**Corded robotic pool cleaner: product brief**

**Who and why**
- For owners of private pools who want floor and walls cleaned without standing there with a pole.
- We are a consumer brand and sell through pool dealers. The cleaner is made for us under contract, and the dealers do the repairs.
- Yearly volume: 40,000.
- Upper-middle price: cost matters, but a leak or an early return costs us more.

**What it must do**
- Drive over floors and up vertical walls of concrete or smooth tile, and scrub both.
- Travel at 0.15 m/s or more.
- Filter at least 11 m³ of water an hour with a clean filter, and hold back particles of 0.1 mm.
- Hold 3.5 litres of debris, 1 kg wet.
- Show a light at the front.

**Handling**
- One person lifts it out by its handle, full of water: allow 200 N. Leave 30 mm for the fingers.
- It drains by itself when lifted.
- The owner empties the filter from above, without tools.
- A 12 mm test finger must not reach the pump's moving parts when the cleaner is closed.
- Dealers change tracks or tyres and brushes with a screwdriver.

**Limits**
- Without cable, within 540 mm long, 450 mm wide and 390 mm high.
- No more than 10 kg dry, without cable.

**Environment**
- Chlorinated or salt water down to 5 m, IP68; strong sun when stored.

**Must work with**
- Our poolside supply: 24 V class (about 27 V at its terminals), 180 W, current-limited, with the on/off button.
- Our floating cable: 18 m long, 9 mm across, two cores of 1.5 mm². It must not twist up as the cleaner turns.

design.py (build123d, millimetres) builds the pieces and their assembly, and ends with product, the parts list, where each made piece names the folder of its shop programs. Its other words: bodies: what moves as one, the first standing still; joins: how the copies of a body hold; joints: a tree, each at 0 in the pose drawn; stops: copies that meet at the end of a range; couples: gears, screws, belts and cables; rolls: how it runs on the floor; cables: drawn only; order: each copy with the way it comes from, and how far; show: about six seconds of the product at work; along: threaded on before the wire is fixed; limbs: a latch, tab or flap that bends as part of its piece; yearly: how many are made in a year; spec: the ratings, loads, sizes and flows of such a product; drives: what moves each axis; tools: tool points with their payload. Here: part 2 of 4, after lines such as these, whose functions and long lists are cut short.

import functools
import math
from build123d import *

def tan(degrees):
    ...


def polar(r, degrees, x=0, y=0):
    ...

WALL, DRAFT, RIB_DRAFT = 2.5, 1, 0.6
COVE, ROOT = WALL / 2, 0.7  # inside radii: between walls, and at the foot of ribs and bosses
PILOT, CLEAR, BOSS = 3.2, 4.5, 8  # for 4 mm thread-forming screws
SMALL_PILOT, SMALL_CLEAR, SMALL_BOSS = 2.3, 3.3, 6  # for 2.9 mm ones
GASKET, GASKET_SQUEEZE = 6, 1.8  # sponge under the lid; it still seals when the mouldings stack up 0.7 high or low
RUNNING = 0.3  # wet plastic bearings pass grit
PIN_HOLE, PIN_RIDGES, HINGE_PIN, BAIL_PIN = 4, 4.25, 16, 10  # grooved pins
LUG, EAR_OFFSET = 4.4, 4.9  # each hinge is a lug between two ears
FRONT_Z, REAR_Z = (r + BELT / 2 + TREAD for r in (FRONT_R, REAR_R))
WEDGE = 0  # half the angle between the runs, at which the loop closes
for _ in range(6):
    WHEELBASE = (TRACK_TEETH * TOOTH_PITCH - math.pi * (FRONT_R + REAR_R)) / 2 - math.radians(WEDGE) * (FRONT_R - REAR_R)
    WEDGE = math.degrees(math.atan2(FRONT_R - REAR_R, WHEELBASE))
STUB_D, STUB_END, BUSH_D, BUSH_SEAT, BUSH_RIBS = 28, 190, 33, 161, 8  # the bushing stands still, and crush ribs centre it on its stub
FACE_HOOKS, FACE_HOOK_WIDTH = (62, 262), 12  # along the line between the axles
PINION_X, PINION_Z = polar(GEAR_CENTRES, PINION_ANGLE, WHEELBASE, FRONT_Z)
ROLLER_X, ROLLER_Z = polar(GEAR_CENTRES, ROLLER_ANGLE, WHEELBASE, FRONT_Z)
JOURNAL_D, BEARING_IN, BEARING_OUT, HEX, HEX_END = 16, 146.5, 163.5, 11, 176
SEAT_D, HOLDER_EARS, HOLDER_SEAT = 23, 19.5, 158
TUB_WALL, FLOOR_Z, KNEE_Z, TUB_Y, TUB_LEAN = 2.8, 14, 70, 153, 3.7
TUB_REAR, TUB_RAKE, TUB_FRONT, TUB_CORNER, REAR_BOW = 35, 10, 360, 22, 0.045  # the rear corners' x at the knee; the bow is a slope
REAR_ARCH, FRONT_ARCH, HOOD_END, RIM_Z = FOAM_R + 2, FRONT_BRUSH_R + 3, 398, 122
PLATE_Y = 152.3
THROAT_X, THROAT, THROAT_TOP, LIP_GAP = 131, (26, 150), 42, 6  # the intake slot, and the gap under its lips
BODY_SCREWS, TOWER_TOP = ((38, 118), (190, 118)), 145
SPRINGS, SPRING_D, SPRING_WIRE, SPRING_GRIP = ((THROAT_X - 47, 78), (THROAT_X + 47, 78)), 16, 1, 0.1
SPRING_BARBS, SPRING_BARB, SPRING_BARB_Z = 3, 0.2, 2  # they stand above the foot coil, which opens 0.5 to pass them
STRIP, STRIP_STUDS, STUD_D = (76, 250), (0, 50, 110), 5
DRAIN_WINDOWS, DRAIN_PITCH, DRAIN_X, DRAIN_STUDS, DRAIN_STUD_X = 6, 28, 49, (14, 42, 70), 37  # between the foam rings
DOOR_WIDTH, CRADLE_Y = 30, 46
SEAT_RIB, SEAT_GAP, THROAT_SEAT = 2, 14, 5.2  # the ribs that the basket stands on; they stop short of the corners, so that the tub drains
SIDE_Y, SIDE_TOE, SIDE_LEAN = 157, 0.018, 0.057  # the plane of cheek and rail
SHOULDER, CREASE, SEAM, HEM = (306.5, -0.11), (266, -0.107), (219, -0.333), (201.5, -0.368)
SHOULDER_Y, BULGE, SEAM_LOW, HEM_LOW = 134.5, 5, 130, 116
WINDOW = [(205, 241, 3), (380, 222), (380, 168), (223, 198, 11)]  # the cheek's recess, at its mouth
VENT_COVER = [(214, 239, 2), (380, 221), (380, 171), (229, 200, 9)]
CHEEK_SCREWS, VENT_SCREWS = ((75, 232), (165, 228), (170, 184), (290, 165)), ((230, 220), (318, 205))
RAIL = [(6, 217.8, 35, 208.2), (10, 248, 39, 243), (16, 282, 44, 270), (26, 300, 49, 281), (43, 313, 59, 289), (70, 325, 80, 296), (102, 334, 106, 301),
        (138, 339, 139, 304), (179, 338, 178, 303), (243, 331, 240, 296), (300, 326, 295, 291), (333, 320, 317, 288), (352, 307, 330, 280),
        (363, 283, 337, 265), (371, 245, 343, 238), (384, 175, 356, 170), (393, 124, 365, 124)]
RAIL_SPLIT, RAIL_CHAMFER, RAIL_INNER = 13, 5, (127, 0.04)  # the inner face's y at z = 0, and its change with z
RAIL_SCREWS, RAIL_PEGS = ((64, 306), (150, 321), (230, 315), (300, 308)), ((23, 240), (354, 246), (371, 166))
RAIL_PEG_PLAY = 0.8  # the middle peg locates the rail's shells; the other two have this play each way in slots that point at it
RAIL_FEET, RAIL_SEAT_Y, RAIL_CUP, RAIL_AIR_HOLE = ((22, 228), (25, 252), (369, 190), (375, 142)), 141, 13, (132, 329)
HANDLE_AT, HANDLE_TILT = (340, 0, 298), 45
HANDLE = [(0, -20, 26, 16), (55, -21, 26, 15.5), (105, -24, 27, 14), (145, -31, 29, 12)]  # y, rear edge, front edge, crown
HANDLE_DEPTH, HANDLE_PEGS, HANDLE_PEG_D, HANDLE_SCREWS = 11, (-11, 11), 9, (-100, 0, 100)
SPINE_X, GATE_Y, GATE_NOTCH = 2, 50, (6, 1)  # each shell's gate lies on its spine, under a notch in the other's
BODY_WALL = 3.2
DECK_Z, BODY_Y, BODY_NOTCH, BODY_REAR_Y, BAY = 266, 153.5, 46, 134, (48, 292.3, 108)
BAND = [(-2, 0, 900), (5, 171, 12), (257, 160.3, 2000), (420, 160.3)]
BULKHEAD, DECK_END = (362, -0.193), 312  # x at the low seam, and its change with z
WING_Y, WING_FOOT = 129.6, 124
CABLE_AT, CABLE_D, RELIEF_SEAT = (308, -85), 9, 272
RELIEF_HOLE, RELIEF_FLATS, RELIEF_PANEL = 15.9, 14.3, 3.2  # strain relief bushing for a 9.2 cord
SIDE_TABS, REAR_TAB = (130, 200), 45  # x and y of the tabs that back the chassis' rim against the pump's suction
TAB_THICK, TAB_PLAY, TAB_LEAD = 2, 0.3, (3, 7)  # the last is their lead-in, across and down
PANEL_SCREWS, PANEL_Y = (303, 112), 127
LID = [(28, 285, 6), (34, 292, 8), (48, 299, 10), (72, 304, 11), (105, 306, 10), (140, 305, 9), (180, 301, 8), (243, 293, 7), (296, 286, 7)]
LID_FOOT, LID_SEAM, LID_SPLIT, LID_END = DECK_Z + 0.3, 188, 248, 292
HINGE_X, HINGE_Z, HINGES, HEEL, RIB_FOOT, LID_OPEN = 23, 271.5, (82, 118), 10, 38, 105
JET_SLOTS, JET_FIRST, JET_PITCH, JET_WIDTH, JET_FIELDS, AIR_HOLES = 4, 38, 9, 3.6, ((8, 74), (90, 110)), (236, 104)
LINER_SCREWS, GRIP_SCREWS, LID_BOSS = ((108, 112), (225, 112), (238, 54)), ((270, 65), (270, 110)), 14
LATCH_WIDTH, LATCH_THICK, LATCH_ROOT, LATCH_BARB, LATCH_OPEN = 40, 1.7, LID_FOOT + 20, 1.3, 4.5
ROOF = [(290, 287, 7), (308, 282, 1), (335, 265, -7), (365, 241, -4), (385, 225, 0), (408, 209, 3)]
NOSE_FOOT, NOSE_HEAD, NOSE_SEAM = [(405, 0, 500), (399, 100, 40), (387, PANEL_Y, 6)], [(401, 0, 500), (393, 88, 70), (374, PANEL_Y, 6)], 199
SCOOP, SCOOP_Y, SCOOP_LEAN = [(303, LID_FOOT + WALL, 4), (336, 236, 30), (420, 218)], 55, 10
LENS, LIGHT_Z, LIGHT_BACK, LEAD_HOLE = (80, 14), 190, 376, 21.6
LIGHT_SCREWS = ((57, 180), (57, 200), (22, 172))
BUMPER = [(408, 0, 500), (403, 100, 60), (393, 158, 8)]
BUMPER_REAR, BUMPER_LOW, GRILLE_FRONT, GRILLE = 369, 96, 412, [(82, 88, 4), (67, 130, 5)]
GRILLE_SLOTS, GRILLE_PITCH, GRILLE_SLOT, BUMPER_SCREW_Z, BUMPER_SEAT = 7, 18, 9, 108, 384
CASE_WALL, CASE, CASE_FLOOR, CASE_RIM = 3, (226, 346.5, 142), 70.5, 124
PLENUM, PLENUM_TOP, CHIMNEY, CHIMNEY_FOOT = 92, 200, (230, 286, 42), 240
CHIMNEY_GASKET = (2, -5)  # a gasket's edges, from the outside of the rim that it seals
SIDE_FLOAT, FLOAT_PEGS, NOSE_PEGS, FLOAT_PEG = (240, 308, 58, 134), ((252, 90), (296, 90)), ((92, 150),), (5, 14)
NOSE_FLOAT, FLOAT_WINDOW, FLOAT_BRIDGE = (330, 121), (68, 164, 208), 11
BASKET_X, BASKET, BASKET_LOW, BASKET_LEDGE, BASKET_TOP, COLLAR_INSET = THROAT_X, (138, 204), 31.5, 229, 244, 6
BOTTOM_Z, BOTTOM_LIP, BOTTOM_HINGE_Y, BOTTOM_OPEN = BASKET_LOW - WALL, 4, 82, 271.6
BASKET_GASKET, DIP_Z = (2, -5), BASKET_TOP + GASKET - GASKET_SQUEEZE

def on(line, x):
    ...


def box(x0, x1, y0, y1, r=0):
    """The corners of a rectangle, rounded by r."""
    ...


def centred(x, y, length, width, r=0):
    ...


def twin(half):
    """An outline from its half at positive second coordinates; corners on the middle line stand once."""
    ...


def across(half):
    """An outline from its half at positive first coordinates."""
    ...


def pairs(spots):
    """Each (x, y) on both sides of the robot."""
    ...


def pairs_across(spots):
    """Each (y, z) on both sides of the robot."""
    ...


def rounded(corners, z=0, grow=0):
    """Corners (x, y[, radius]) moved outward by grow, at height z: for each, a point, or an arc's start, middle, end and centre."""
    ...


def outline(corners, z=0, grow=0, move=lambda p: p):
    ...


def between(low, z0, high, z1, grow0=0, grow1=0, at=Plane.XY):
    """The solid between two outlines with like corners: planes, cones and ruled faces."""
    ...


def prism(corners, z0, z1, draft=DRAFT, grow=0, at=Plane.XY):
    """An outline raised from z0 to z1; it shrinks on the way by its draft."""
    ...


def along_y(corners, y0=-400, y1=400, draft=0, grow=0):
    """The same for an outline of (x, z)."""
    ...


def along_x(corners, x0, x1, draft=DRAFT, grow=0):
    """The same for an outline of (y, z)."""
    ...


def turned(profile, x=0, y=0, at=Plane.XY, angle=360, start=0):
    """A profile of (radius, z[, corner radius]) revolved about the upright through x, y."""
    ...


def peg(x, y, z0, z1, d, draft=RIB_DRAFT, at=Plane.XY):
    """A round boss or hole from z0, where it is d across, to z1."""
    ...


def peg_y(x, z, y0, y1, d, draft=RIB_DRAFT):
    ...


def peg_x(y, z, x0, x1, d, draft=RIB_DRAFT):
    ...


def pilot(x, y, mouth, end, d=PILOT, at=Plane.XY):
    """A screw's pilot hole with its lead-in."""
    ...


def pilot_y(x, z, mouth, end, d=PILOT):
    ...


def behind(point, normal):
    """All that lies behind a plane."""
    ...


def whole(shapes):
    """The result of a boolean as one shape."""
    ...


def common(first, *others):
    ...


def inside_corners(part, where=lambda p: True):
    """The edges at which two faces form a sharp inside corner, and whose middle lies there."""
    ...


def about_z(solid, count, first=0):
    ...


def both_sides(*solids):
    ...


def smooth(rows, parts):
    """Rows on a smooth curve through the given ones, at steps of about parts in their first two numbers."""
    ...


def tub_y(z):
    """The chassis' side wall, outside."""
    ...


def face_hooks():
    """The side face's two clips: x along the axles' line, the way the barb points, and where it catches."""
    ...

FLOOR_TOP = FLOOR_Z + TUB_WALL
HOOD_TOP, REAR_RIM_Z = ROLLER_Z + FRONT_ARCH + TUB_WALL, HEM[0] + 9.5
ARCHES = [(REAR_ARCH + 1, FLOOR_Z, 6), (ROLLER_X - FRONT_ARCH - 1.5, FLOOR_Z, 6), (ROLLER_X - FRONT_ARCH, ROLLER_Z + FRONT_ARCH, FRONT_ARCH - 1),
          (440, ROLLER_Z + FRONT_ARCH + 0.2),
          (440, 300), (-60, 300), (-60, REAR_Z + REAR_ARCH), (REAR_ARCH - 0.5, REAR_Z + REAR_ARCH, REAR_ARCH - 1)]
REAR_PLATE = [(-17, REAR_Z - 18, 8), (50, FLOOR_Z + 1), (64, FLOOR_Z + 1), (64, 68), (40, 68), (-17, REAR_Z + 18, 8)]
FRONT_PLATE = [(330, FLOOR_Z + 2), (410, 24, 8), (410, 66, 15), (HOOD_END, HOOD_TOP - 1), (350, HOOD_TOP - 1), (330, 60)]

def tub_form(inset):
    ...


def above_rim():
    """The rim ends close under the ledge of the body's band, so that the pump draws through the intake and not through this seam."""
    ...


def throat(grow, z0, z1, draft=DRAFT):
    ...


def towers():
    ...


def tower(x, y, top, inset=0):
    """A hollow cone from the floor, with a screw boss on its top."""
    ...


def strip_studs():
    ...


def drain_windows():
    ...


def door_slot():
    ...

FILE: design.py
def chassis_side_cuts():
    """What the left slide cuts through: fork, holder's slot, the door's slot with the seat of the pinion's holder, clip windows and screw holes."""
    cuts = [peg_y(0, REAR_Z, 165, 146, SEAT_D + 0.3), along_y(box(-30, 0, REAR_Z - SEAT_D / 2 + 0.45, REAR_Z + SEAT_D / 2 - 0.45), 165, 146, RIB_DRAFT, 0.15),
            along_y([(ROLLER_X - SEAT_D / 2 - 0.3, 5), (ROLLER_X + SEAT_D / 2 + 0.3, 5), (ROLLER_X + SEAT_D / 2, ROLLER_Z + SEAT_D / 2, 11.3),
                     (ROLLER_X - SEAT_D / 2, ROLLER_Z + SEAT_D / 2, 11.3)], 165, 146, RIB_DRAFT, 0.2),
            door_slot(), peg_y(PINION_X, PINION_Z, 165, 146, SEAT_D + 0.3),
            *(pilot_y(PINION_X + x, PINION_Z, HOLDER_SEAT, 148, SMALL_PILOT) for x in (-HOLDER_EARS, HOLDER_EARS)),
            *(pilot_y(ROLLER_X + x, ROLLER_Z, HOLDER_SEAT, 146) for x in (-HOLDER_EARS, HOLDER_EARS))]
    for s, way, _ in face_hooks():
        x, z = polar(s - way * 2.1, WEDGE, 0, REAR_Z)
        cuts.append(along_y([polar(v, WEDGE + 90, *polar(u, WEDGE, x, z)) for u, v, _ in centred(0, 0, 4.4, FACE_HOOK_WIDTH + 1)], 165, 148))
    return cuts


FRONT_AXLE = Plane((WHEELBASE, 0, FRONT_Z), (1, 0, 0), (0, 1, 0))


def stub():
    """The front wheel's axle: hollow, with a boss for the brass insert, and webs that key the disc."""
    r, root = STUB_D / 2, PLATE_Y - 1
    with BuildPart() as axle:
        add(turned([(0, root), (r + 0.1, root), (r - 0.3, STUB_END - 0.6), (r - 0.8, STUB_END), (r - WALL, STUB_END), (r - WALL - 0.4, TUB_Y + 0.5),
                    (4.9, TUB_Y + 0.5), (4.5, STUB_END), (0, STUB_END)]))
        add(about_z(prism(box(4, r - 1.5, -1.1, 1.1), root, STUB_END - 0.2, RIB_DRAFT), 2))
        fillet(inside_corners(axle.part, lambda p: p.Z < STUB_END - 1), ROOT)
        add([peg(0, 0, STUB_END + 1, STUB_END - 8, 5, 0), peg(0, 0, STUB_END - 7, TUB_Y + 1, 4.6)], mode=Mode.SUBTRACT)
    return axle.part.transform_shape(FRONT_AXLE.reverse_transform)


def stub_lugs(reach, width, end, count, first=0):
    """Round the root of each stub."""
    lugs = about_z(prism(box(STUB_D / 2 - 1, STUB_D / 2 + reach, -width / 2, width / 2), PLATE_Y - 1, end, RIB_DRAFT), count, first)
    return both_sides(*(lug.transform_shape(FRONT_AXLE.reverse_transform) for lug in lugs))


def basket_seats():
    """Ribs under the basket's rim and round the throat: the pump's suction presses the basket onto them."""
    (long, wide), low = (size - WALL for size in BASKET), FLOOR_Z + 1
    ribs = [centred(BASKET_X + way * long / 2, 0, SEAT_RIB, wide - 2 * SEAT_GAP) for way in (1, -1)]
    ribs += [centred(BASKET_X, way * wide / 2, long - 2 * SEAT_GAP, SEAT_RIB) for way in (1, -1)]
    collar = throat(THROAT_SEAT + SEAT_RIB, low, BOTTOM_Z, RIB_DRAFT) - throat(THROAT_SEAT, low - 1, BOTTOM_Z + 1, -RIB_DRAFT)
    return [whole(collar), *(prism(rib, low, BOTTOM_Z, RIB_DRAFT) for rib in ribs)]


@functools.cache
def make_chassis():
    plate = along_x([(PLATE_Y - 2.3, 10), (PLATE_Y, 10), (PLATE_Y, 95), (PLATE_Y - 3.2, 95)], -40, 440, 0)
    hood = whole(common(along_y(ARCHES, -PLATE_Y, PLATE_Y), along_y(box(TUB_FRONT - 2, HOOD_END, 50, 120))) - along_y(ARCHES, grow=-TUB_WALL))
    fork = along_y(centred(-1, REAR_Z, SEAT_D + 8, SEAT_D + 6, 9), PLATE_Y - 1, BEARING_OUT - 1, RIB_DRAFT)
    cradle = common(prism(box(238, 345, CRADLE_Y - 1.6, CRADLE_Y + 1.6), FLOOR_Z, CASE_FLOOR - 0.3, RIB_DRAFT), tub_form(1))
    guides = [prism(centred(x, BASKET[1] / 2 + 6.5, 2.4, 10), FLOOR_Z + 1, 60, RIB_DRAFT) for x in (BASKET_X - 56, BASKET_X + 56)]
    pegs = [peg(x, y, FLOOR_Z + 1, FLOOR_TOP + FLOAT_PEG[1], FLOAT_PEG[0]) for x, y in FLOAT_PEGS]
    spigot, barb_z = (SPRING_D + SPRING_GRIP) / 2 - SPRING_WIRE, FLOOR_TOP + SPRING_BARB_Z
    barb = [(spigot - 1.2, barb_z - 0.3), (spigot - 0.1, barb_z - 0.3), (spigot + SPRING_BARB, barb_z), (spigot + SPRING_BARB, barb_z + 0.4),
            (spigot - 0.9, barb_z + 2.4), (spigot - 1.2, barb_z + 2.4)]
    seats, keys = stub_lugs(6, 2.4, BUSH_SEAT, 6, 30), stub_lugs(3.4, 2.6, BUSH_SEAT + 1.8, 2)  # of the front bushings
    stub_root = lambda p: abs(math.hypot(p.X - WHEELBASE, p.Z - FRONT_Z) - STUB_D / 2) < 0.4
    fork_or_boss = lambda p: abs(abs(p.Y) - PLATE_Y) < 0.01 and (p.X < SEAT_D or p.X > WHEELBASE and p.Z < ROLLER_Z + BOSS)
    seat_root = lambda p: PLATE_Y - 0.1 < abs(p.Y) < BUSH_SEAT - 1 and (p.X > WHEELBASE - 5 or p.Z > FRONT_Z) and any(seat.is_inside(p, 0.01) for seat in seats)
    with BuildPart() as chassis:
        add(tub_form(0))
        add([hood, *both_sides(common(plate, along_y(REAR_PLATE)), common(plate, along_y(FRONT_PLATE)))])
        add([tub_form(TUB_WALL), above_rim()], mode=Mode.SUBTRACT)
        fillet(inside_corners(chassis.part, lambda p: abs(p.Y) < PLATE_Y - 2 and FLOOR_TOP < p.Z < ROLLER_Z + FRONT_ARCH - 2), TUB_WALL / 2)
        add(both_sides(stub(), fork, cradle, *guides, *(peg_y(ROLLER_X + x, ROLLER_Z, PLATE_Y - 1, HOLDER_SEAT, BOSS) for x in (-HOLDER_EARS, HOLDER_EARS))))
        add(both_sides(*(peg_y(PINION_X + x, PINION_Z, tub_y(PINION_Z) - 1.4, HOLDER_SEAT, SMALL_BOSS + 0.4) for x in (-HOLDER_EARS, HOLDER_EARS))))
        add([common(tower(*t), tub_form(1)) for t in towers()] + basket_seats())
        add([throat(WALL, FLOOR_Z + 1, THROAT_TOP), peg(ROLLER_X, 0, HOOD_TOP - 1, HOOD_TOP + 0.4, 10)])
        fillet(inside_corners(chassis.part, lambda p: REAR_ARCH < p.X < CASE[1] and abs(p.Y) < CASE[2] and p.Z < CASE_FLOOR), ROOT)  # on the floor
        fillet(inside_corners(chassis.part, lambda p: stub_root(p) or fork_or_boss(p)), ROOT)
        add(seats)
        fillet(inside_corners(chassis.part, seat_root), 0.5)
        add(keys + both_sides(*pegs))
        add([turned([(SPRING_D / 2 - 3, FLOOR_Z + 1), (spigot + 0.03, FLOOR_Z + 1), (spigot - 0.03, FLOOR_TOP + 3), (spigot - 0.7, FLOOR_TOP + 4.6),
                     (SPRING_D / 2 - 2.9, FLOOR_TOP + 4.6)], x, y) for x, y in pairs(SPRINGS)])
        add([turned(barb, x, y, angle=20, start=360 / SPRING_BARBS * k) for x, y in pairs(SPRINGS) for k in range(SPRING_BARBS)])
        add([tower(*t, 2.2) for t in towers()] + [pilot(x, y, top, top - 15) for x, y, top in towers()], mode=Mode.SUBTRACT)
        add([throat(0, FLOOR_Z - 1, THROAT_TOP + 1), peg(ROLLER_X, 0, HOOD_TOP + 1, HOOD_TOP - 5, CLEAR, 0)], mode=Mode.SUBTRACT)
        add([peg(x, y, FLOOR_TOP + 1, FLOOR_Z - 1, STUD_D, 0) for x, y in strip_studs()], mode=Mode.SUBTRACT)
        add(drain_windows() + [peg(DRAIN_STUD_X, y, 90, 72, STUD_D + 0.15) for _, y in pairs([(0, y) for y in DRAIN_STUDS])], mode=Mode.SUBTRACT)
        add(both_sides(*chassis_side_cuts()), mode=Mode.SUBTRACT)
    return chassis.part


DOOR_HEIGHT = SEAM_LOW - BODY_WALL - 0.3 - PINION_Z


def door_tabs():
    """The outer and the inner pair of tabs, between which the chassis' wall slides."""
    return [prism(centred(0, 7.5, DOOR_WIDTH + 10, 6, 1), 0.1, 2.1), prism(centred(0, 18, DOOR_WIDTH + 10, 10, 1), -TUB_WALL - 0.1, -TUB_WALL - 2.1)]


def make_door():
    """In the plane of the chassis' wall, y up from the pinion's axis; it shuts the slot over the pinion's holder."""
    half = DOOR_WIDTH / 2 - 0.15
    with BuildPart() as door:
        add(prism(box(-half, half, 0.2, DOOR_HEIGHT), -TUB_WALL - 0.1, 0.1))
        add(door_tabs())
        add([peg(0, 0, 3, -4, SEAT_D + 0.8), *(peg(x, 26, 3, -4, 4.5) for x in (-8, 8))], mode=Mode.SUBTRACT)
    return door.part


def stud(x, y, foot, neck):
    """A rubber stud that is pushed up through a hole, until its head springs out at z = neck."""
    return turned([(0, foot), (STUD_D / 2 - 0.05, foot), (STUD_D / 2 - 0.05, neck), (STUD_D / 2 + 0.6, neck), (1.4, neck + 3), (0, neck + 3)], x, y)


def make_vacuum_strip():
    """A soft frame round the intake, whose slit lips make the water sweep the floor."""
    length, lips = STRIP[1] / 10, []
    for way in (1, -1):
        lips += [prism(centred(THROAT_X + way * (STRIP[0] / 2 - 1.2), (k - 4.5) * length, 1.8, length - 1.2), FLOOR_Z - 1, LIP_GAP) for k in range(10)]
        lips.append(prism(centred(THROAT_X, way * (STRIP[1] / 2 - 1.2), STRIP[0] - 8, 1.8), FLOOR_Z - 1, LIP_GAP))
    with BuildPart() as strip:
        add(prism(centred(THROAT_X, 0, *STRIP), FLOOR_Z, FLOOR_Z - 2))
        add(prism(centred(THROAT_X, 0, STRIP[0] - 24, STRIP[1] - 20, 4), FLOOR_Z - 3, FLOOR_Z + 1), mode=Mode.SUBTRACT)
        add(lips + [stud(x, y, FLOOR_Z - 1, FLOOR_TOP) for x, y in strip_studs()])
    return strip.part


def arch_z(x, inset):
    """The height of the rear arch's outer face (inset = 0) or of a face that deep in its wall."""
    centre = rounded(ARCHES)[-1][3]
    return centre.Y + math.sqrt((REAR_ARCH - 1 + inset) ** 2 - (x - centre.X) ** 2)


def make_drain_flap():
    """It lies under the rear arch: suction holds it shut, and the water's weight opens it when the robot is lifted."""
    half = DRAIN_WINDOWS * DRAIN_PITCH / 2 + 2
    with BuildPart() as flap:
        add(along_y(ARCHES, -half, half, grow=1.5))
        add(along_y(ARCHES), mode=Mode.SUBTRACT)
        add(along_y(box(DRAIN_STUD_X - 5, 60, 50, 100)), mode=Mode.INTERSECT)
        add([stud(DRAIN_STUD_X, y, arch_z(DRAIN_STUD_X + 3, 0) - 0.5, arch_z(DRAIN_STUD_X - 3.2, TUB_WALL)) for _, y in pairs([(0, y) for y in DRAIN_STUDS])])
        add(whole(along_y(box(0, 60, 40, 100)) - along_y(ARCHES, grow=1.5)), mode=Mode.SUBTRACT)
    return flap.part


def make_left_float():
    x0, x1, y0, y1 = SIDE_FLOAT
    with BuildPart() as float_:
        add(prism([(x0, y0, 6), (x1, y0, 6), (x1, y1, 14), (x0, y1, 6)], FLOOR_TOP, CASE_FLOOR - 0.2, 1.5))
        fillet(float_.edges().group_by(Axis.Z)[-1], 3)
        add([peg(x, y, FLOOR_TOP - 1, FLOOR_TOP + FLOAT_PEG[1] + 1, FLOAT_PEG[0] + 0.3) for x, y in FLOAT_PEGS], mode=Mode.SUBTRACT)
    return float_.part


def make_right_float():
    return mirrored(make_left_float())


def make_front_float():
    """It fills the nose, round the light panel and the hollow under the handle."""
    (rear, half), (y, low, high) = NOSE_FLOAT, FLOAT_WINDOW
    upper = common(top_panel_form(WALL + 0.5), prism(nose_plan(NOSE_HEAD), NOSE_SEAM - 6, 300, grow=-2 * WALL - 0.3))
    with BuildPart() as float_:
        add([nose_form(WALL + 0.5, WING_FOOT, NOSE_SEAM - 3.5), upper])
        add(along_x(box(-half, half, WING_FOOT + 0.1, 300, 4), rear, 410), mode=Mode.INTERSECT)
        add([along_y(BODY_PROFILE, grow=0.3), *(along_x(box(-y, y, *span, 4), rear, 410, -DRAFT) for span in ((low, high), (high + FLOAT_BRIDGE, 320)))],
            mode=Mode.SUBTRACT)
        add([peg_x(y, z, bulkhead_x(z) - 1, bulkhead_x(z) + FLOAT_PEG[1] + 1, FLOAT_PEG[0] + 0.3) for y, z in pairs_across(NOSE_PEGS)], mode=Mode.SUBTRACT)
    return float_.part


# ---------------------------------------------------------------- cheeks, rails and handle (the left ones; the right ones are mirrored)


def side_y(x, z):
    return SIDE_Y - SIDE_TOE * x + SIDE_LEAN * z


def inboard(offset):
    """All inboard of the side plane, moved outward by offset."""
    return behind((0, SIDE_Y + offset, 0), (SIDE_TOE, 1, -SIDE_LEAN))


def cheek_y(x, z):
    """The cheek's outer face: bowed between seam and crease, a bevel from there to the shoulder."""
    seam, crease = on(SEAM, x), on(CREASE, x)
    if z > crease:
        rise = (z - crease) / (on(SHOULDER, x) - crease)
        return cheek_y(x, crease) * (1 - rise) + SHOULDER_Y * rise + 6 * rise * (1 - rise)
    rise = (z - seam) / (crease - seam)
    return side_y(x, z) + BULGE * (1 - ((x - 195) / 165) ** 2) * rise * (2 - rise)


def wall_y(z, at_foot=BODY_Y):
    """The body's side wall behind the cheek."""
    return at_foot - (z - WING_FOOT) * tan(DRAFT)


@functools.cache
def cheek_skin(outer, inner=None):
    """The layer between two depths under the cheek's face, or all that lies deeper than outer."""

    def curves(x, depth):
        low, crease, top = on(SEAM, x) - 14, on(CREASE, x), on(SHOULDER, x) + 8
        spot = lambda z, dy, dz: Vector(x, cheek_y(x, z) - depth * dy, z - depth * dz)
        knee = spot(crease, 1, 0.4)
        return [spot(low, 1, 0), spot((low + crease) / 2, 1, 0.2), knee], [knee, spot((crease + top) / 2, 0.73, 0.68), spot(top, 0.7, 0.72)]

    sections = []
    for x in (15, 105, 195, 285, 385):
        flank, bevel = curves(x, outer)
        back = [[Vector(x, 100, bevel[2].Z), Vector(x, 100, flank[0].Z)]] if inner is None else [c[::-1] for c in curves(x, inner)[::-1]]
        runs = [flank, bevel, [bevel[2], back[0][0]], *back, [back[-1][-1], flank[0]]]
        sections.append(Wire([Edge.make_spline(r, parameters=range(3)) if len(r) > 2 else Edge.make_line(*r) for r in runs]))
    return Solid.make_loft(sections)


@functools.cache
def rail_rows():
    return [(Vector(a, 0, b), Vector(c, 0, d)) for a, b, c, d in smooth(RAIL, 13)]


@functools.cache
def inside_rail():
    """What the rail, the band and the shoulder leave free, seen from the side."""
    edge = []
    for outer, inner in rail_rows():
        depth = side_y(inner.X, inner.Z) + 5 - cheek_y(inner.X, min(inner.Z, on(SHOULDER, inner.X)))
        edge.append(inner + (outer - inner).normalized() * (RAIL_CHAMFER * max(1 - depth / (RAIL_SPLIT + 1), 0) - 0.6))
    feet = [edge[-1], edge[-1] - Vector(0, 0, 20), Vector(edge[0].X, 0, edge[-1].Z - 20), edge[0]]
    hoop = Face(Wire([Edge.make_spline(edge), *(Edge.make_line(a, b) for a, b in zip(feet, feet[1:]))]))
    knee = (SEAM_LOW - SEAM[0]) / SEAM[1]
    lines = [(0, SEAM[0] + 0.7), (knee, SEAM_LOW + 0.7), (400, SEAM_LOW + 0.7), (400, on(SHOULDER, 400)), (0, SHOULDER[0])]
    return common(Solid.extrude(hoop, (0, 200, 0)), along_y(lines, SHOULDER_Y - 2, 190))


def recess(grow=0):
    """The funnel in the cheek that the vent cover lies in."""
    funnel = lambda y: [tuple(b + (a - b) * (y - 157) / 14 for a, b in zip(mouth, foot)) for mouth, foot in zip(WINDOW, VENT_COVER)]
    return between(funnel(152), -152, funnel(176), -176, grow, grow, Plane.XZ)


@functools.cache
def make_left_cheek():
    with BuildPart() as cheek:
        add(cheek_skin(0, WALL))
        fillet(inside_corners(cheek.part), COVE)  # behind the crease
        add(whole(common(recess(2), cheek_skin(WALL / 2)) - inboard(-5)))
        add(recess(), mode=Mode.SUBTRACT)
        add(inside_rail(), mode=Mode.INTERSECT)
        add([peg_y(x, z, cheek_y(x, z) - WALL / 2, wall_y(z - 3), SMALL_BOSS + 0.3) for x, z in CHEEK_SCREWS])
        add([pilot_y(x, z, wall_y(z - 3), cheek_y(x, z) - 1.8, SMALL_PILOT) for x, z in CHEEK_SCREWS], mode=Mode.SUBTRACT)
    return cheek.part


@functools.cache
def make_left_vent_cover():
    with BuildPart() as cover:
        add(cheek_skin(1.2, 3.4))
        add(along_y(VENT_COVER, 150, 180, grow=-0.5), mode=Mode.INTERSECT)
        add(inside_rail(), mode=Mode.INTERSECT)
        add([peg_y(x, z, cheek_y(x, z) - 2.3, wall_y(z - 3), SMALL_BOSS + 0.3) for x, z in VENT_SCREWS])
        add([pilot_y(x, z, wall_y(z - 3), cheek_y(x, z) - 2.9, SMALL_PILOT) for x, z in VENT_SCREWS], mode=Mode.SUBTRACT)
    return cover.part


def rail_inner_y(z):
    return on(RAIL_INNER, z)


@functools.cache
def rail_loft(half, outer, inner=None):
    """The outer (half = 1) or inner shell of the rail between two depths, or the solid under one depth, which runs past the split."""
    sections = []
    for a, b in rail_rows():
        width, way = (b - a).length, (b - a).normalized()

        def place(p):
            spot = a + way * p.X
            return Vector(spot.X, side_y(spot.X, spot.Z) - RAIL_SPLIT + half * p.Y, spot.Z)

        depth = lambda p: side_y(p.X, p.Z) - RAIL_SPLIT - rail_inner_y(p.Z)
        high = RAIL_SPLIT + 1

        def arch(w, foot):
            if half > 0:
                return [(w + 0.07 * foot, foot), (0.7 + w, high - 4.5 - 0.72 * w, 9 - w), (10.5 + 0.2 * w, high - 0.9 - w),
                        (width - RAIL_CHAMFER - 0.7 * w, high - w, 0.8 * w), (width - 1.06 * w - 0.36 * foot, foot)]
            return [(w + 0.05 * foot, foot), (w + 0.8, depth(a) - w, 5.5 - w), (width - w - 0.8, depth(b) - w, 5.5 - w), (width - w - 0.05 * foot, foot)]

        sections.append(outline(arch(outer, -3) if inner is None else arch(outer, 0) + arch(inner, 0)[::-1], move=place))
    return Solid.make_loft(sections)


HANDLE_PLACE = Pos(HANDLE_AT) * Rot(0, HANDLE_TILT, 0)
HANDLE_PEG_SPOTS = [polar(u, -HANDLE_TILT, HANDLE_AT[0], HANDLE_AT[2]) for u in HANDLE_PEGS]


def peg_slot(x, z, width, r):
    """The outline of a far peg's slot, or of its post."""
    way = math.degrees(math.atan2(RAIL_PEGS[1][1] - z, RAIL_PEGS[1][0] - x))
    return [(*polar(v, way + 90, *polar(u, way, x, z)), r) for u, v, _ in centred(0, 0, width + 2 * RAIL_PEG_PLAY, width)]


@functools.cache
def make_left_rail():
    rear, middle, front = ((x, z, side_y(x, z) - RAIL_SPLIT) for x, z in RAIL_PEGS)
    posts = [*((x, z, rail_inner_y(z) + RAIL_CUP + WALL) for x, z in RAIL_SCREWS), middle]
    with BuildPart() as rail:
        add(rail_loft(1, 0, WALL))
        add([peg_y(x, z, side_y(x, z) - 1, end, SMALL_BOSS + 0.6) for x, z, end in posts])
        add([pilot_y(x, z, end, side_y(x, z) - 1.8, SMALL_PILOT + 0.1) for x, z, end in posts], mode=Mode.SUBTRACT)
        for x, z, end in (rear, front):
            slot = peg_slot(x, z, SMALL_PILOT + 0.2, 0.8)
            add(along_y(peg_slot(x, z, SMALL_BOSS + 0.6, 3), side_y(x, z) - 1, end, RIB_DRAFT))
            add([along_y(slot, end, side_y(x, z) - 1.8, RIB_DRAFT), along_y(slot, end - 0.2, end + 0.7, 35, 0.5)], mode=Mode.SUBTRACT)  # and its lead-in
    return rail.part


def rail_cups():
    """Where the inner shell is drawn in, for a screw's head or a boss of the body: x, z, the cup's floor, its width."""
    return [(x, z, rail_inner_y(z) + RAIL_CUP, 7) for x, z in RAIL_SCREWS] + [(x, z, RAIL_SEAT_Y, BOSS + 0.8) for x, z in RAIL_FEET]


@functools.cache
def make_left_rail_back():
    with BuildPart() as rail:
        add(rail_loft(-1, 0, WALL))
        add([peg_y(x, z, rail_inner_y(z) + 1.2, floor + WALL, d + 4) for x, z, floor, d in rail_cups()])
        add([peg_y(x, z, rail_inner_y(z) + 1.2, side_y(x, z) - RAIL_SPLIT, 4.4) for x, z in RAIL_PEGS])
        add([peg_y(x, z, side_y(x, z) - RAIL_SPLIT - 1, side_y(x, z) - RAIL_SPLIT + 4, SMALL_PILOT + 0.08) for x, z in RAIL_PEGS])
        add([peg_y(x, z, rail_inner_y(z) + 1.2, PANEL_Y - 6, HANDLE_PEG_D + 0.2) for x, z in HANDLE_PEG_SPOTS])
        add([peg_y(x, z, rail_inner_y(z) + 4, PANEL_Y - 3.5, HANDLE_PEG_D - 4.6) for x, z in HANDLE_PEG_SPOTS], mode=Mode.SUBTRACT)
        add([peg_y(x, z, rail_inner_y(z) - 1, floor, d) for x, z, floor, d in rail_cups()], mode=Mode.SUBTRACT)
        add([peg_y(x, z, floor - 1, floor + 4, CLEAR if d > BOSS else SMALL_CLEAR, 0) for x, z, floor, d in rail_cups()], mode=Mode.SUBTRACT)
        add(peg_y(*RAIL_AIR_HOLE, rail_inner_y(RAIL_AIR_HOLE[1]) - 1, rail_inner_y(RAIL_AIR_HOLE[1]) + 4, 4, DRAFT), mode=Mode.SUBTRACT)  # the air's way out
    return rail.part


def mirrored(left):
    with BuildPart() as right:
        add(left)
        mirror(about=Plane.XZ, mode=Mode.REPLACE)
    return right.part


def make_right_cheek():
    return mirrored(make_left_cheek())

def make_right_vent_cover():
    return mirrored(make_left_vent_cover())


def make_right_rail():
    return mirrored(make_left_rail())


def make_right_rail_back():
    return mirrored(make_left_rail_back())


@functools.cache
def handle_loft(half, inset):
    """The handle's upper (half = 1) or lower body, in its own frame: z points up and forward, and the split is z = 0."""
    sections = []
    for y, rear, front, crown in [*((-y, *row) for y, *row in HANDLE[:0:-1]), *HANDLE]:
        top = [(rear + 1, crown - 8, 7), ((rear + front) / 2, crown + 2, 36),
               (front - 1, crown - 8, 7)] if half > 0 else [(rear + 4, HANDLE_DEPTH, 10), (front - 4, HANDLE_DEPTH, 10)]
        foot = (rear - (top[0][0] - rear) * 6 / top[0][1], front + (front - top[-1][0]) * 6 / top[-1][1])
        sections.append(outline([(foot[0], -6), *top, (foot[1], -6)], grow=-inset, move=lambda p: Vector(p.X, y, half * p.Y)))
    return Solid.make_loft(sections)


def between_rails():
    """The room between the rails' inner faces, in the handle's frame."""
    span = along_x(across([(rail_inner_y(z) - 0.3, z) for z in (250, 350)]), 280, 400, 0)
    return span.transform_shape(Plane(HANDLE_PLACE).forward_transform)


def handle_shell(half, bosses):
    with BuildPart() as shell:
        add(handle_loft(half, 0))
        add(handle_loft(half, WALL), mode=Mode.SUBTRACT)
        add([common(prism(centred(0, y, 37, 2.2), half * 20, -half, DRAFT, 0.2), handle_loft(half, WALL / 2))
             for y in (-PANEL_Y - 6, 2 - PANEL_Y, PANEL_Y - 2, PANEL_Y + 6)])  # saddles for the rails' pegs
        add(common(prism(centred(SPINE_X, 0, 2.2, 2 * PANEL_Y - 4), half * 20, -half, RIB_DRAFT, 0.1), handle_loft(half, WALL / 2)))  # its spine
        add(behind((0, 0, 0), (0, 0, half)), mode=Mode.SUBTRACT)
        add(between_rails(), mode=Mode.INTERSECT)
        add(bosses)
        fillet(inside_corners(shell.part), ROOT)
        add(both_sides(*(peg_y(u, 0, PANEL_Y + 14, PANEL_Y - 7, HANDLE_PEG_D + 0.35) for u in HANDLE_PEGS)), mode=Mode.SUBTRACT)
        add(prism(centred(SPINE_X, -half * GATE_Y, GATE_NOTCH[0], GATE_NOTCH[0]), -half, half * GATE_NOTCH[1], 30), mode=Mode.SUBTRACT)
    return shell.part


def make_handle():
    with BuildPart() as handle:
        add(handle_shell(1, [peg(SPINE_X, y, 13, 0, SMALL_BOSS + 0.3) for y in HANDLE_SCREWS]))
        add([pilot(SPINE_X, y, 0, 11, SMALL_PILOT) for y in HANDLE_SCREWS], mode=Mode.SUBTRACT)
    return handle.part


def make_handle_grip():
    with BuildPart() as grip:
        add(handle_shell(-1, [peg(SPINE_X, y, 1 - HANDLE_DEPTH, 0, 11) for y in HANDLE_SCREWS]))
        add([peg(SPINE_X, y, -1 - HANDLE_DEPTH, -WALL, 7) for y in HANDLE_SCREWS], mode=Mode.SUBTRACT)
        add([peg(SPINE_X, y, -4, 1, SMALL_CLEAR, 0) for y in HANDLE_SCREWS], mode=Mode.SUBTRACT)
    return grip.part


# ---------------------------------------------------------------- body, nose and lid


def bulkhead_x(z):
    return on(BULKHEAD, z - SEAM_LOW)


BODY_PROFILE = [(-40, 60), (bulkhead_x(60), 60), (bulkhead_x(228), 228, 12), (DECK_END, DECK_Z, 12), (-40, DECK_Z)]


def scoop(grow, rear=(LID_SPLIT, LID_FOOT + WALL)):
    """The hollow under the handle; its floor begins at rear, behind the lid's latch."""
    floor = [rear, *SCOOP] if rear[1] == SCOOP[0][1] else [rear, *SCOOP[1:]]
    sides = prism(box(200, 440, -SCOOP_Y, SCOOP_Y), SCOOP[-1][1] - 10, 340, -SCOOP_LEAN, grow - 10 * tan(SCOOP_LEAN))
    return common(along_y([*floor, (SCOOP[-1][0], 330), (rear[0], 330)], grow=grow), sides)


@functools.cache
def body_form(inset):
    """The body under a depth: the band, the wide part behind the cheeks, and the narrow one between the rails' rear feet."""
    low, spread = 80 - 2 * inset, (WING_FOOT - 80 + 2 * inset) * tan(DRAFT) - inset
    knee, corner = (SEAM_LOW - SEAM[0]) / SEAM[1], 6 + 0.9 * inset
    ledge = along_y([(-40, 40), (440, 40), (440, SEAM_LOW), (knee, SEAM_LOW, inset), (-40, on(SEAM, -40))], 0, 200, DRAFT, 165 * tan(DRAFT) - inset)
    band = common(prism(twin(BAND), low, 240, grow=spread), whole(ledge.fuse(ledge.mirror(Plane.XZ))))
    wide = prism(box(BODY_NOTCH - 2, 440, -BODY_Y, BODY_Y, corner), low, 280, grow=spread)
    narrow = prism(twin([(4, 0, 900), (10, BODY_REAR_Y, corner), (100, BODY_REAR_Y)]), low, 280, grow=spread)
    slope = Vector(-SHOULDER[1], 1.1, 1).normalized()
    chamfers = both_sides(behind(Vector(330, 151.5, 238) - slope * inset, slope))
    hollow = scoop(WALL + 0.5 + inset, tuple(2 * a - b for a, b in zip(SCOOP[0][:2], SCOOP[1])))
    return whole(common(whole(band.fuse(wide, narrow)), along_y(BODY_PROFILE, grow=-inset), *chamfers) - hollow)


def under_hem():
    """What is cut off under the band; the bulkhead keeps a tongue for the bumper."""
    knee = (HEM_LOW - HEM[0]) / HEM[1]
    return whole(along_y([(-60, 20), (460, 20), (460, HEM_LOW), (knee, HEM_LOW), (-60, on(HEM, -60))]) - prism(box(350, 400, -66, 66), HEM_LOW + 1, 100, 3))


def lug(x, y, z, foot, shape=None):
    """A hinge lug about the axis (x, z) along y, with its root at z = foot."""
    way = math.copysign(1, z - foot)
    shape = shape or [(x - 5.2, foot), (x + 5.2, foot), (x + 4.5, z + way * 4.5, 4.4), (x - 4.5, z + way * 4.5, 4.4)]
    return common(along_y(shape), prism(centred(x, y, 60, LUG + 0.1), foot, z + way * 14, RIB_DRAFT))


def ears(x, y, z, foot, shape):
    """The two ears between which the lug at y lies."""
    return [lug(x, y + side * EAR_OFFSET, z, foot, shape) for side in (1, -1)]


def lid_hinge_hole(d):
    return peg_y(HINGE_X, HINGE_Z, HINGES[0] - HINGE_PIN / 2, 230, d, 0)


def well(x, y, top, foot, inset=0):
    """A deep screw well or tower that narrows from top to foot."""
    return peg(x, y, top, foot + math.copysign(inset, top - foot), 13.6 + 2 * abs(top - foot) * tan(RIB_DRAFT) - 1.8 * inset)


def body_side_holes():
    """Screw holes and hinge hole of the left side, each open to the outside."""
    return [*(peg_y(x, z, 145, 230, SMALL_CLEAR, 0) for x, z in CHEEK_SCREWS + VENT_SCREWS), *(pilot_y(x, z, RAIL_SEAT_Y, 125) for x, z in RAIL_FEET),
            lid_hinge_hole(PIN_HOLE + RUNNING / 2)]


def body_front_posts():
    """y, z, the end's x, width and pilot of the posts for light panel and bumper."""
    lights = [(side * y, z, LIGHT_BACK, SMALL_BOSS + 0.5, SMALL_PILOT + 0.1) for y, z in LIGHT_SCREWS for side in (1, -1)]
    return lights + [(side * GRILLE_PITCH * (GRILLE_SLOTS // 2), BUMPER_SCREW_Z, BUMPER_SEAT, BOSS + 0.4, PILOT) for side in (1, -1)]


def side_tab(x):
    """It hangs from the band's ledge, inside the chassis' side wall."""
    (lead, drop), root = TAB_LEAD, on(SEAM, x) - BODY_WALL / 2
    rim = on(SEAM, x) - BODY_WALL - 2
    back, face = wall_y(rim) - BODY_WALL + 0.8, tub_y(rim) - TUB_WALL - TAB_PLAY
    shape = [(back, root), (face + 0.1, root), (face, rim), (face - lead, rim - drop), (back + 0.2, rim - drop)]
    return common(along_x(shape, x - 5, x + 5, 0), prism(centred(x, TUB_Y, TAB_THICK, 40), root + 1, rim - drop - 1, RIB_DRAFT))


def rear_tab(y):
    """A rib down the rear wall, which ends inside the chassis' rear wall."""
    (lead, drop), rim = TAB_LEAD, REAR_RIM_Z - 1
    face = TUB_REAR - (rim - KNEE_Z) * tan(TUB_RAKE) - REAR_BOW * (TUB_Y - y) + TUB_WALL + TAB_PLAY
    shape = [(face + 2, DECK_Z - 1), (face - 0.1, rim + drop), (face, rim), (face + lead + 1, rim - drop), (face + 7, rim - drop), (face + 8, DECK_Z - 1)]
    return common(along_y(shape), prism(centred(0, y, 80, TAB_THICK + 0.6), DECK_Z - 1, rim - drop - 1, RIB_DRAFT))


WING = [(bulkhead_x(HEM_LOW) - 1.2, HEM_LOW), (BUMPER_REAR - 0.7, HEM_LOW), (BUMPER_REAR - 0.6, WING_FOOT), (386, WING_FOOT), (376, 197, 8), (358, 226, 8),
        (bulkhead_x(226) - 1.5, 226)]


@functools.cache
def make_body():
    coaming = common(prism(centred(183, WING_Y + 0.3, 242, WALL + 0.3), DECK_Z - 1, 305, RIB_DRAFT), behind((0, 0, SHOULDER[0] - 2), (-SHOULDER[1], 0, 1)))
    wing = common(along_y(WING), prism(centred(360, WING_Y, 80, 4.3), HEM_LOW - 1, 228, 0.55))
    gussets = [common(along_y([(0, DECK_Z), (HINGE_X + 8, DECK_Z), (HINGE_X + 8, DECK_Z - 14), (0, DECK_Z - 62)]), body_form(BODY_WALL / 2),
                      prism(centred(0, y, 80, 2.6), DECK_Z - 1, SEAM[0], RIB_DRAFT)) for y in HINGES]  # they carry the lid's stop into the rear wall
    with BuildPart() as body:
        add(body_form(0))
        fillet(inside_corners(body.part), BODY_WALL / 2)
        add(body_form(BODY_WALL), mode=Mode.SUBTRACT)
        fillet(inside_corners(body.part, lambda p: p.Z > max(on(SEAM, p.X), SEAM_LOW)), BODY_WALL / 2)
        fillet(inside_corners(body.part), COVE)  # under the band's ledge, it clears the chassis' rim
        add(under_hem(), mode=Mode.SUBTRACT)
        add(both_sides(coaming, wing, *gussets, *(lug(HINGE_X, y, HINGE_Z, DECK_Z - 1) for y in HINGES)))
        add(both_sides(*(peg_y(x, z, wall_y(z, BODY_REAR_Y) - 1.2 if x < BODY_NOTCH else WING_Y, RAIL_SEAT_Y, BOSS + 0.2) for x, z in RAIL_FEET)))
        add(both_sides(*(side_tab(x) for x in SIDE_TABS), rear_tab(REAR_TAB)))
        add([well(x, y, DECK_Z - 1, TOWER_TOP) for x, y in pairs(BODY_SCREWS)])
        add([peg(x, y, DECK_Z - 1, DECK_Z - 12, BOSS) for x, y in pairs([PANEL_SCREWS])])
        add([peg_x(y, z, bulkhead_x(z) - 1.2, end, d) for y, z, end, d, _ in body_front_posts()])
        add([peg_x(y, z, bulkhead_x(z) - 1.2, bulkhead_x(z) + FLOAT_PEG[1], FLOAT_PEG[0]) for y, z in pairs_across(NOSE_PEGS)])
        fillet(inside_corners(body.part), ROOT)
        add([well(x, y, DECK_Z + 1, TOWER_TOP, WALL) for x, y in pairs(BODY_SCREWS)], mode=Mode.SUBTRACT)
        add([peg(x, y, TOWER_TOP + 4, TOWER_TOP - 1, CLEAR, 0) for x, y in pairs(BODY_SCREWS)], mode=Mode.SUBTRACT)
        add([pilot(x, y, DECK_Z, DECK_Z - 13) for x, y in pairs([PANEL_SCREWS])], mode=Mode.SUBTRACT)
        add([pilot(y, z, end, bulkhead_x(z) + 0.5, d, Plane.YZ) for y, z, end, _, d in body_front_posts()], mode=Mode.SUBTRACT)
        add(prism(box(BAY[0], BAY[1], -BAY[2], BAY[2], 6), DECK_Z + 1, DECK_Z - 5), mode=Mode.SUBTRACT)
        add(peg(*CABLE_AT, DECK_Z + 1, DECK_Z - 14, RELIEF_HOLE + 1.5), mode=Mode.SUBTRACT)
        add(prism(box(BAY[1] - 2, CABLE_AT[0], CABLE_AT[1] - CABLE_D / 2, CABLE_AT[1] + CABLE_D / 2), DECK_Z + 1, DECK_Z - 14, grow=0.5),
            mode=Mode.SUBTRACT)  # the lead is laid in from the bay, with its plug on
        add(peg_x(0, LIGHT_Z, 370, 340, LEAD_HOLE), mode=Mode.SUBTRACT)  # the light's plug passes it
        add(both_sides(*body_side_holes()), mode=Mode.SUBTRACT)
    return body.part


@functools.cache
def roof(which, inset):
    """All under the lid's or the top panel's crowned roof, down to the deck and beyond, between their side walls."""
    rows = smooth(LID if which == "lid" else ROOF, 9)
    sections = []
    for k, (x, z, crown) in enumerate(rows):
        a, b = rows[max(k - 1, 0)], rows[min(k + 1, len(rows) - 1)]
        z -= inset * math.hypot(1, (b[1] - a[1]) / (b[0] - a[0]))
        foot, y, r = (DECK_Z - 20 if which == "lid" else 180) - inset, PANEL_Y - inset, 6 - inset
        y_at = lambda height: y + ((LID_FOOT if which == "lid" else NOSE_SEAM) - height) * tan(RIB_DRAFT)
        edge = y_at(z - r)
        top = Edge.make_spline([(x, f * (edge - r), z + crown * (1 - f * f) ** 1.5) for f in (1, 0.7, 0.35, 0, -0.35, -0.7, -1)], [(0, r - edge, 0)] * 2,
                               parameters=[0, 0.3, 0.65, 1, 1.35, 1.7, 2], scale=False)
        corner = lambda s: [(x, s * edge, z - r), (x, s * (edge - 0.293 * r), z - 0.293 * r), (x, s * (edge - r), z)]
        sections.append(Wire([Edge.make_line((x, y_at(foot), foot), corner(1)[0]), Edge.make_three_point_arc(*corner(1)), top,
                              Edge.make_three_point_arc(*corner(-1)[::-1]),
                              Edge.make_line(corner(-1)[0], (x, -y_at(foot), foot)), Edge.make_line((x, -y_at(foot), foot), (x, y_at(foot), foot))]))
    return Solid.make_loft(sections)


def roof_z(rows, x, y):
    _, z, crown = min(smooth(rows, 1), key=lambda row: abs(row[0] - x))
    return z + crown * max(1 - (y / (PANEL_Y - 6)) ** 2, 0) ** 1.5


@functools.cache
def lid_form(inset):
    return common(roof("lid", inset), prism(box(LID[0][0] + 0.5, LID_END, -200, 200), LID_FOOT - 10 - inset, 330, grow=10 * tan(DRAFT) - inset))


def jet_slots():
    return [prism(box(x - JET_WIDTH / 2, x + JET_WIDTH / 2, *field, 1.5), 320, 280, grow=0.3) for field in JET_FIELDS
            for x in (JET_FIRST + k * JET_PITCH for k in range(JET_SLOTS))]


def liner_seat(x, y):
    """Where a cup of the liner meets a boss of the lid."""
    return round(roof_z(LID, x, y)) - LID_BOSS


def lid_bosses(spots):
    return ([peg(x, y, roof_z(LID, x, y) - 1.5, liner_seat(x, y), SMALL_BOSS + 0.6) for x, y in pairs(spots)],
            [pilot(x, y, liner_seat(x, y), roof_z(LID, x, y) - WALL, SMALL_PILOT + 0.1) for x, y in pairs(spots)])


LID_RIBS = [y + side * EAR_OFFSET for y in HINGES for side in (-1, 1)][:-1]  # behind each ear; the last has the side wall


def lid_ears():
    """Their eight heels meet the deck over the rear wall when the lid stands open; they bear the 36 N at the lid's end that would tip the robot."""
    heel, root = Vector(HINGE_X, HINGE_Z) + Vector(-HEEL, DECK_Z - HINGE_Z).rotate(Axis.Z, -LID_OPEN), LID[0][0] + 2
    shape = [(HINGE_X - 4.8, LID_FOOT + 0.4, 4.6), (root, LID_FOOT + 0.4), (root, heel.Y), (heel.X, heel.Y)]
    return [ear for y in HINGES for ear in ears(HINGE_X, y, HINGE_Z, LID_FOOT, shape)]


@functools.cache
def make_lid():
    bosses, pilots = lid_bosses(LINER_SCREWS)
    field = prism(box(JET_FIRST - 5, JET_FIRST + JET_SLOTS * JET_PITCH - 3, JET_FIELDS[0][0] - 3, JET_FIELDS[-1][1] + 3, 5), 320, 280, 3, 1.5)
    ribs = [common(along_y([(20, LID_FOOT), (RIB_FOOT - 0.1, LID_FOOT), (RIB_FOOT, LID_FOOT + 3), (95, 299), (95.5, 330), (20, 330)]), lid_form(WALL / 2),
                   prism(centred(60, y, 120, 2.7), 320, LID_FOOT - 1, RIB_DRAFT)) for y in LID_RIBS]  # they carry the hinges past the jet's slots
    seam = prism(centred(LID_SEAM, PANEL_Y + 4.3, 1.2, 10), LID_FOOT - 1, 310, -RIB_DRAFT)  # down the lid's side
    ceiling = lambda p: roof_z(LID, p.X, p.Y) - (WALL - 0.5 if p.X > LID[0][0] + WALL else 8)  # the radii stay inside, and under the ears' tops
    with BuildPart() as lid:
        add(lid_form(0))
        add(lid_form(WALL), mode=Mode.SUBTRACT)
        add(prism(box(0, LID_SPLIT, -200, 200), LID_FOOT, 330, 0), mode=Mode.INTERSECT)
        add([whole(f - roof("lid", 0.6)) for f in both_sides(field)], mode=Mode.SUBTRACT)  # the grilles lie a little sunk
        add(both_sides(*jet_slots(), peg(*AIR_HOLES, 310, 285, 3.4), seam), mode=Mode.SUBTRACT)
        add(bosses + both_sides(*lid_ears(), *ribs))
        fillet(inside_corners(lid.part, lambda p: abs(p.Y) < PANEL_Y - 1 and LID_FOOT + 2 < p.Z < ceiling(p)), ROOT)
        add(pilots + both_sides(lid_hinge_hole(PIN_HOLE + RUNNING)), mode=Mode.SUBTRACT)
    return lid.part


LATCH_Z = DECK_Z - BODY_WALL - 0.1


def lid_latch():
    """A tongue of the front wall; its barb clicks under the deck. A finger presses it in, as far as the liner, and the basket's springs raise the lid."""
    shape = [(LID_END - 2.1, LID_FOOT + 1), (LID_END - 0.05, LID_FOOT + 1), (LID_END + 0.05, LATCH_Z), (BAY[1] + LATCH_BARB, LATCH_Z - 0.1),
             (BAY[1] + LATCH_BARB, LATCH_Z - 1), (LID_END - 0.4, LATCH_Z - 4), (LID_END - 2.1, LATCH_Z - 4)]
    return along_y(shape, -LATCH_WIDTH / 2, LATCH_WIDTH / 2)


def latch_slits():
    """They free the tongue, and thin it from behind."""
    half, low = LATCH_WIDTH / 2, LID_FOOT - 10
    return [*both_sides(prism(box(LID_END - 5, LID_END + 3, half, half + 1.6), low, LATCH_ROOT, RIB_DRAFT, 0.1)),
            prism(box(LID_END - 6, LID_END - LATCH_THICK, -half - 1, half + 1), low, LATCH_ROOT, grow=10 * tan(DRAFT))]


@functools.cache
def make_lid_grip():
    bosses, pilots = lid_bosses(GRIP_SCREWS)
    with BuildPart() as grip:
        add(lid_form(0))
        add(lid_form(WALL), mode=Mode.SUBTRACT)
        add(prism(box(LID_SPLIT + 0.2, 320, -200, 200), LID_FOOT, 330, 0), mode=Mode.INTERSECT)
        fillet(inside_corners(grip.part), ROOT)
        add(bosses + [lid_latch()])
        add(pilots + latch_slits(), mode=Mode.SUBTRACT)
    return grip.part


LINER = box(LID[0][0] + WALL + 0.8, LID_END - WALL - 0.3, WALL + 0.3 - PANEL_Y, PANEL_Y - WALL - 0.3, 1)
CHIMNEY_PLAN = box(CHIMNEY[0], CHIMNEY[1], -CHIMNEY[2], CHIMNEY[2], 8)
COLLAR_PLAN = centred(BASKET_X, 0, *(size - 2 * COLLAR_INSET for size in BASKET), 5)


def liner_dip(inset):
    """The part of the liner that reaches down to the basket's collar."""
    return prism(centred(BASKET_X, 0, BASKET[0] - 6, BASKET[1] - 6, 4), DIP_Z + inset, LID_FOOT + 1 + inset, -3, -inset)


def make_lid_liner():
    """It closes the basket, and makes the lid a duct from the manifold's chimney to the jet."""
    screws = pairs(LINER_SCREWS + GRIP_SCREWS)
    with BuildPart() as liner:
        add(prism(LINER, LID_FOOT, LID_FOOT + WALL))
        add([liner_dip(0), *(peg(x, y, LID_FOOT + 1, liner_seat(x, y), 11.4) for x, y in screws)])
        add(liner_dip(WALL), mode=Mode.SUBTRACT)
        fillet(inside_corners(liner.part), COVE)
        add([prism(centred(BASKET_X, y, BASKET[0] - 7, 1.6), DIP_Z + 1, DIP_Z + 10, RIB_DRAFT) for y in (-50, 0, 50)])  # guide vanes
        add(prism(centred(CHIMNEY[1], 0, 2.2, 2 * CHIMNEY[2] + 26), LID_FOOT + 1, LID_FOOT + 11, RIB_DRAFT))  # it stiffens the strip behind the latch
        fillet(inside_corners(liner.part), ROOT)
        add(prism(CHIMNEY_PLAN, LID_FOOT + 3, LID_FOOT - 1, grow=CHIMNEY_GASKET[1]), mode=Mode.SUBTRACT)
        add(prism(centred(LID_END, 0, 2 * (LATCH_THICK + 1.8), LATCH_WIDTH + 3), LID_FOOT + 3, LID_FOOT - 1), mode=Mode.SUBTRACT)  # the latch's travel
        add(both_sides(*(prism(box(20, RIB_FOOT + 0.4, y - 1.2, y + 1.2), LID_FOOT + 3, LID_FOOT - 1) for y in LID_RIBS)), mode=Mode.SUBTRACT)
        add([peg(x, y, LID_FOOT - 1, liner_seat(x, y) - WALL, 7.2) for x, y in screws], mode=Mode.SUBTRACT)
        add([peg(x, y, LID_FOOT, liner_seat(x, y) + 1, SMALL_CLEAR, 0) for x, y in screws], mode=Mode.SUBTRACT)
    return liner.part


def gasket_outlines(plan, edges):
    """The outer and the inner edge of a gasket over a rim."""
    (x0, y0, r), (x1, y1, _) = plan[0], plan[2]
    return [box(x0 - grow, x1 + grow, y0 - grow, y1 + grow, max(r + grow, 2)) for grow in edges]


def gasket(plan, edges, top):
    """A frame of closed-cell sponge, stuck under the liner."""
    outer, inner = gasket_outlines(plan, edges)
    with BuildPart() as frame:
        with BuildSketch(Plane.XY.offset(top - GASKET)):
            add(Face(outline(outer)))
            add(Face(outline(inner)), mode=Mode.SUBTRACT)
        extrude(amount=GASKET)
    return frame.part


def make_basket_gasket():
    return gasket(COLLAR_PLAN, BASKET_GASKET, DIP_Z)


def make_chimney_gasket():
    return gasket(CHIMNEY_PLAN, CHIMNEY_GASKET, LID_FOOT)


def nose_plan(front, rear=250, wider=0):
    return twin([*front[:-1], (front[-1][0], front[-1][1] + wider, front[-1][2]), (rear, front[-1][1] + wider)])


@functools.cache
def top_panel_form(inset):
    plan = twin([*NOSE_HEAD[:2], (NOSE_HEAD[2][0] - 9.5, PANEL_Y + 19.5), (LID_END + 1.5, PANEL_Y + 19.5)])
    return common(roof("top", inset), prism(plan, NOSE_SEAM - 10, 320, grow=10 * tan(DRAFT) - inset))


def under_top_panel():
    """The body and the front panel, on which the top panel's skirt ends."""
    return along_y([(250, 150), (440, 150), (440, NOSE_SEAM), (bulkhead_x(NOSE_SEAM) + 0.6, NOSE_SEAM), (bulkhead_x(228) + 0.6, 228.3),
                    (DECK_END + 0.3, LID_FOOT), (250, LID_FOOT)])


def top_panel_cups():
    """For the strain relief and the two screws: x, y, the floor, its thickness and the width."""
    return [(*CABLE_AT, RELIEF_SEAT, RELIEF_PANEL, 21), *((x, y, DECK_Z + WALL, WALL, 9) for x, y in pairs([PANEL_SCREWS]))]


@functools.cache
def make_top_panel():
    cups = top_panel_cups()
    with BuildPart() as panel:
        add(top_panel_form(0))
        add(top_panel_form(WALL), mode=Mode.SUBTRACT)
        add(under_top_panel(), mode=Mode.SUBTRACT)
        fillet(inside_corners(panel.part), COVE)
        add([common(peg(x, y, floor - thick, 300, d + 4, -DRAFT), roof("top", WALL / 2)) for x, y, floor, thick, d in cups])
        add(common(scoop(WALL), top_panel_form(WALL / 2)))
        add([scoop(0), *(peg(x, y, floor, 300, d, -DRAFT) for x, y, floor, _, d in cups)], mode=Mode.SUBTRACT)
        fillet(inside_corners(panel.part, lambda p: abs(p.Y) < SCOOP_Y + 15), COVE)  # along the hollow
        add([peg(x, y, DECK_Z + WALL + 1, DECK_Z - 1, CLEAR, 0) for x, y in pairs([PANEL_SCREWS])], mode=Mode.SUBTRACT)
        add(common(peg(*CABLE_AT, RELIEF_SEAT + 1, RELIEF_SEAT - 4, RELIEF_HOLE + 0.08), prism(centred(*CABLE_AT, 30, RELIEF_FLATS + 0.08), RELIEF_SEAT + 1,
                                                                                              RELIEF_SEAT - 4, RIB_DRAFT)), mode=Mode.SUBTRACT)
    return panel.part


@functools.cache
def nose_form(inset, low=WING_FOOT, high=NOSE_SEAM - 0.3):
    """The front panel's face, drawn on from low to high."""
    plan = lambda z: nose_plan([tuple(a + (b - a) * (z - WING_FOOT) / (NOSE_SEAM - WING_FOOT) for a, b in zip(foot, head))
                                for foot, head in zip(NOSE_FOOT, NOSE_HEAD)])
    return between(plan(low), low, plan(high), high, -inset, -inset - (high - low) * tan(RIB_DRAFT))


def lens_outline():
    return across([(LENS[0] / 2 - 4, LIGHT_Z - LENS[1] / 2 + 1.5, 5), (LENS[0] / 2, LIGHT_Z + LENS[1] / 2 + 1)])


def front_panel_rear():
    """Behind the front panel's side edges."""
    return along_y([(200, 100), (382, 100), (368, 220), (200, 220)])


def light_notch():
    return along_x(across([(LENS[0] / 2 - 4, LIGHT_Z - LENS[1] / 2 + 1.5, 5), (LENS[0] / 2 + 4, LIGHT_Z + 1.5 * LENS[1] + 0.5)]), 380, 420, 0, 0.4)


@functools.cache
def make_front_panel():
    """Its foot stands behind the grille, and its tongue behind the top panel's skirt."""
    head = nose_plan(NOSE_HEAD)
    with BuildPart() as panel:
        add(nose_form(0))
        add(prism(head, NOSE_SEAM - 1, NOSE_SEAM + 3.5, grow=-WALL - 0.5))
        add(nose_form(WALL, WING_FOOT - 1, NOSE_SEAM - 2.8), mode=Mode.SUBTRACT)
        add(prism(head, NOSE_SEAM - 4, NOSE_SEAM + 5, grow=-WALL - 2.1), mode=Mode.SUBTRACT)
        add([front_panel_rear(), light_notch()], mode=Mode.SUBTRACT)
    return panel.part


BUMPER_TOP = WING_FOOT - 0.2


@functools.cache
def bumper_form(inset):
    rear = BUMPER_REAR - 2 * inset
    bar = along_x(across([(BUMPER[2][1], BUMPER_LOW, 25), (BUMPER[2][1], BUMPER_TOP)]), rear, 420, RIB_DRAFT, -inset)
    face = prism(nose_plan([*BUMPER[:2], (BUMPER[2][0] - 2, BUMPER[2][1] + 12, 0)]), 60, 140, 0, -inset)
    return whole(common(bar, face).fuse(along_x(across(GRILLE), rear, GRILLE_FRONT - inset, DRAFT, 0.7 - inset)))


def bumper_notches():
    """Room for the roller's hood, and for the front panel's foot. They widen to the rear, so that the mould shuts on leaning faces."""
    rear, rooms = BUMPER_REAR - 1, [(60, BUMPER_LOW + 0.8, HOOD_END + 2), (BUMPER_TOP - 0.8, 150, NOSE_FOOT[0][0] + 0.3)]
    return [common(along_x(box(-100, 100, low, high), rear, end, RIB_DRAFT), along_x(across(GRILLE), end, rear, -5, 0.4)) for low, high, end in rooms]


def grille_slot(k, front, back, grow=0):
    return along_x(centred(k * GRILLE_PITCH, (GRILLE[0][1] + GRILLE[1][1]) / 2 - 1, GRILLE_SLOT, 30, 3), front, back, RIB_DRAFT, grow)
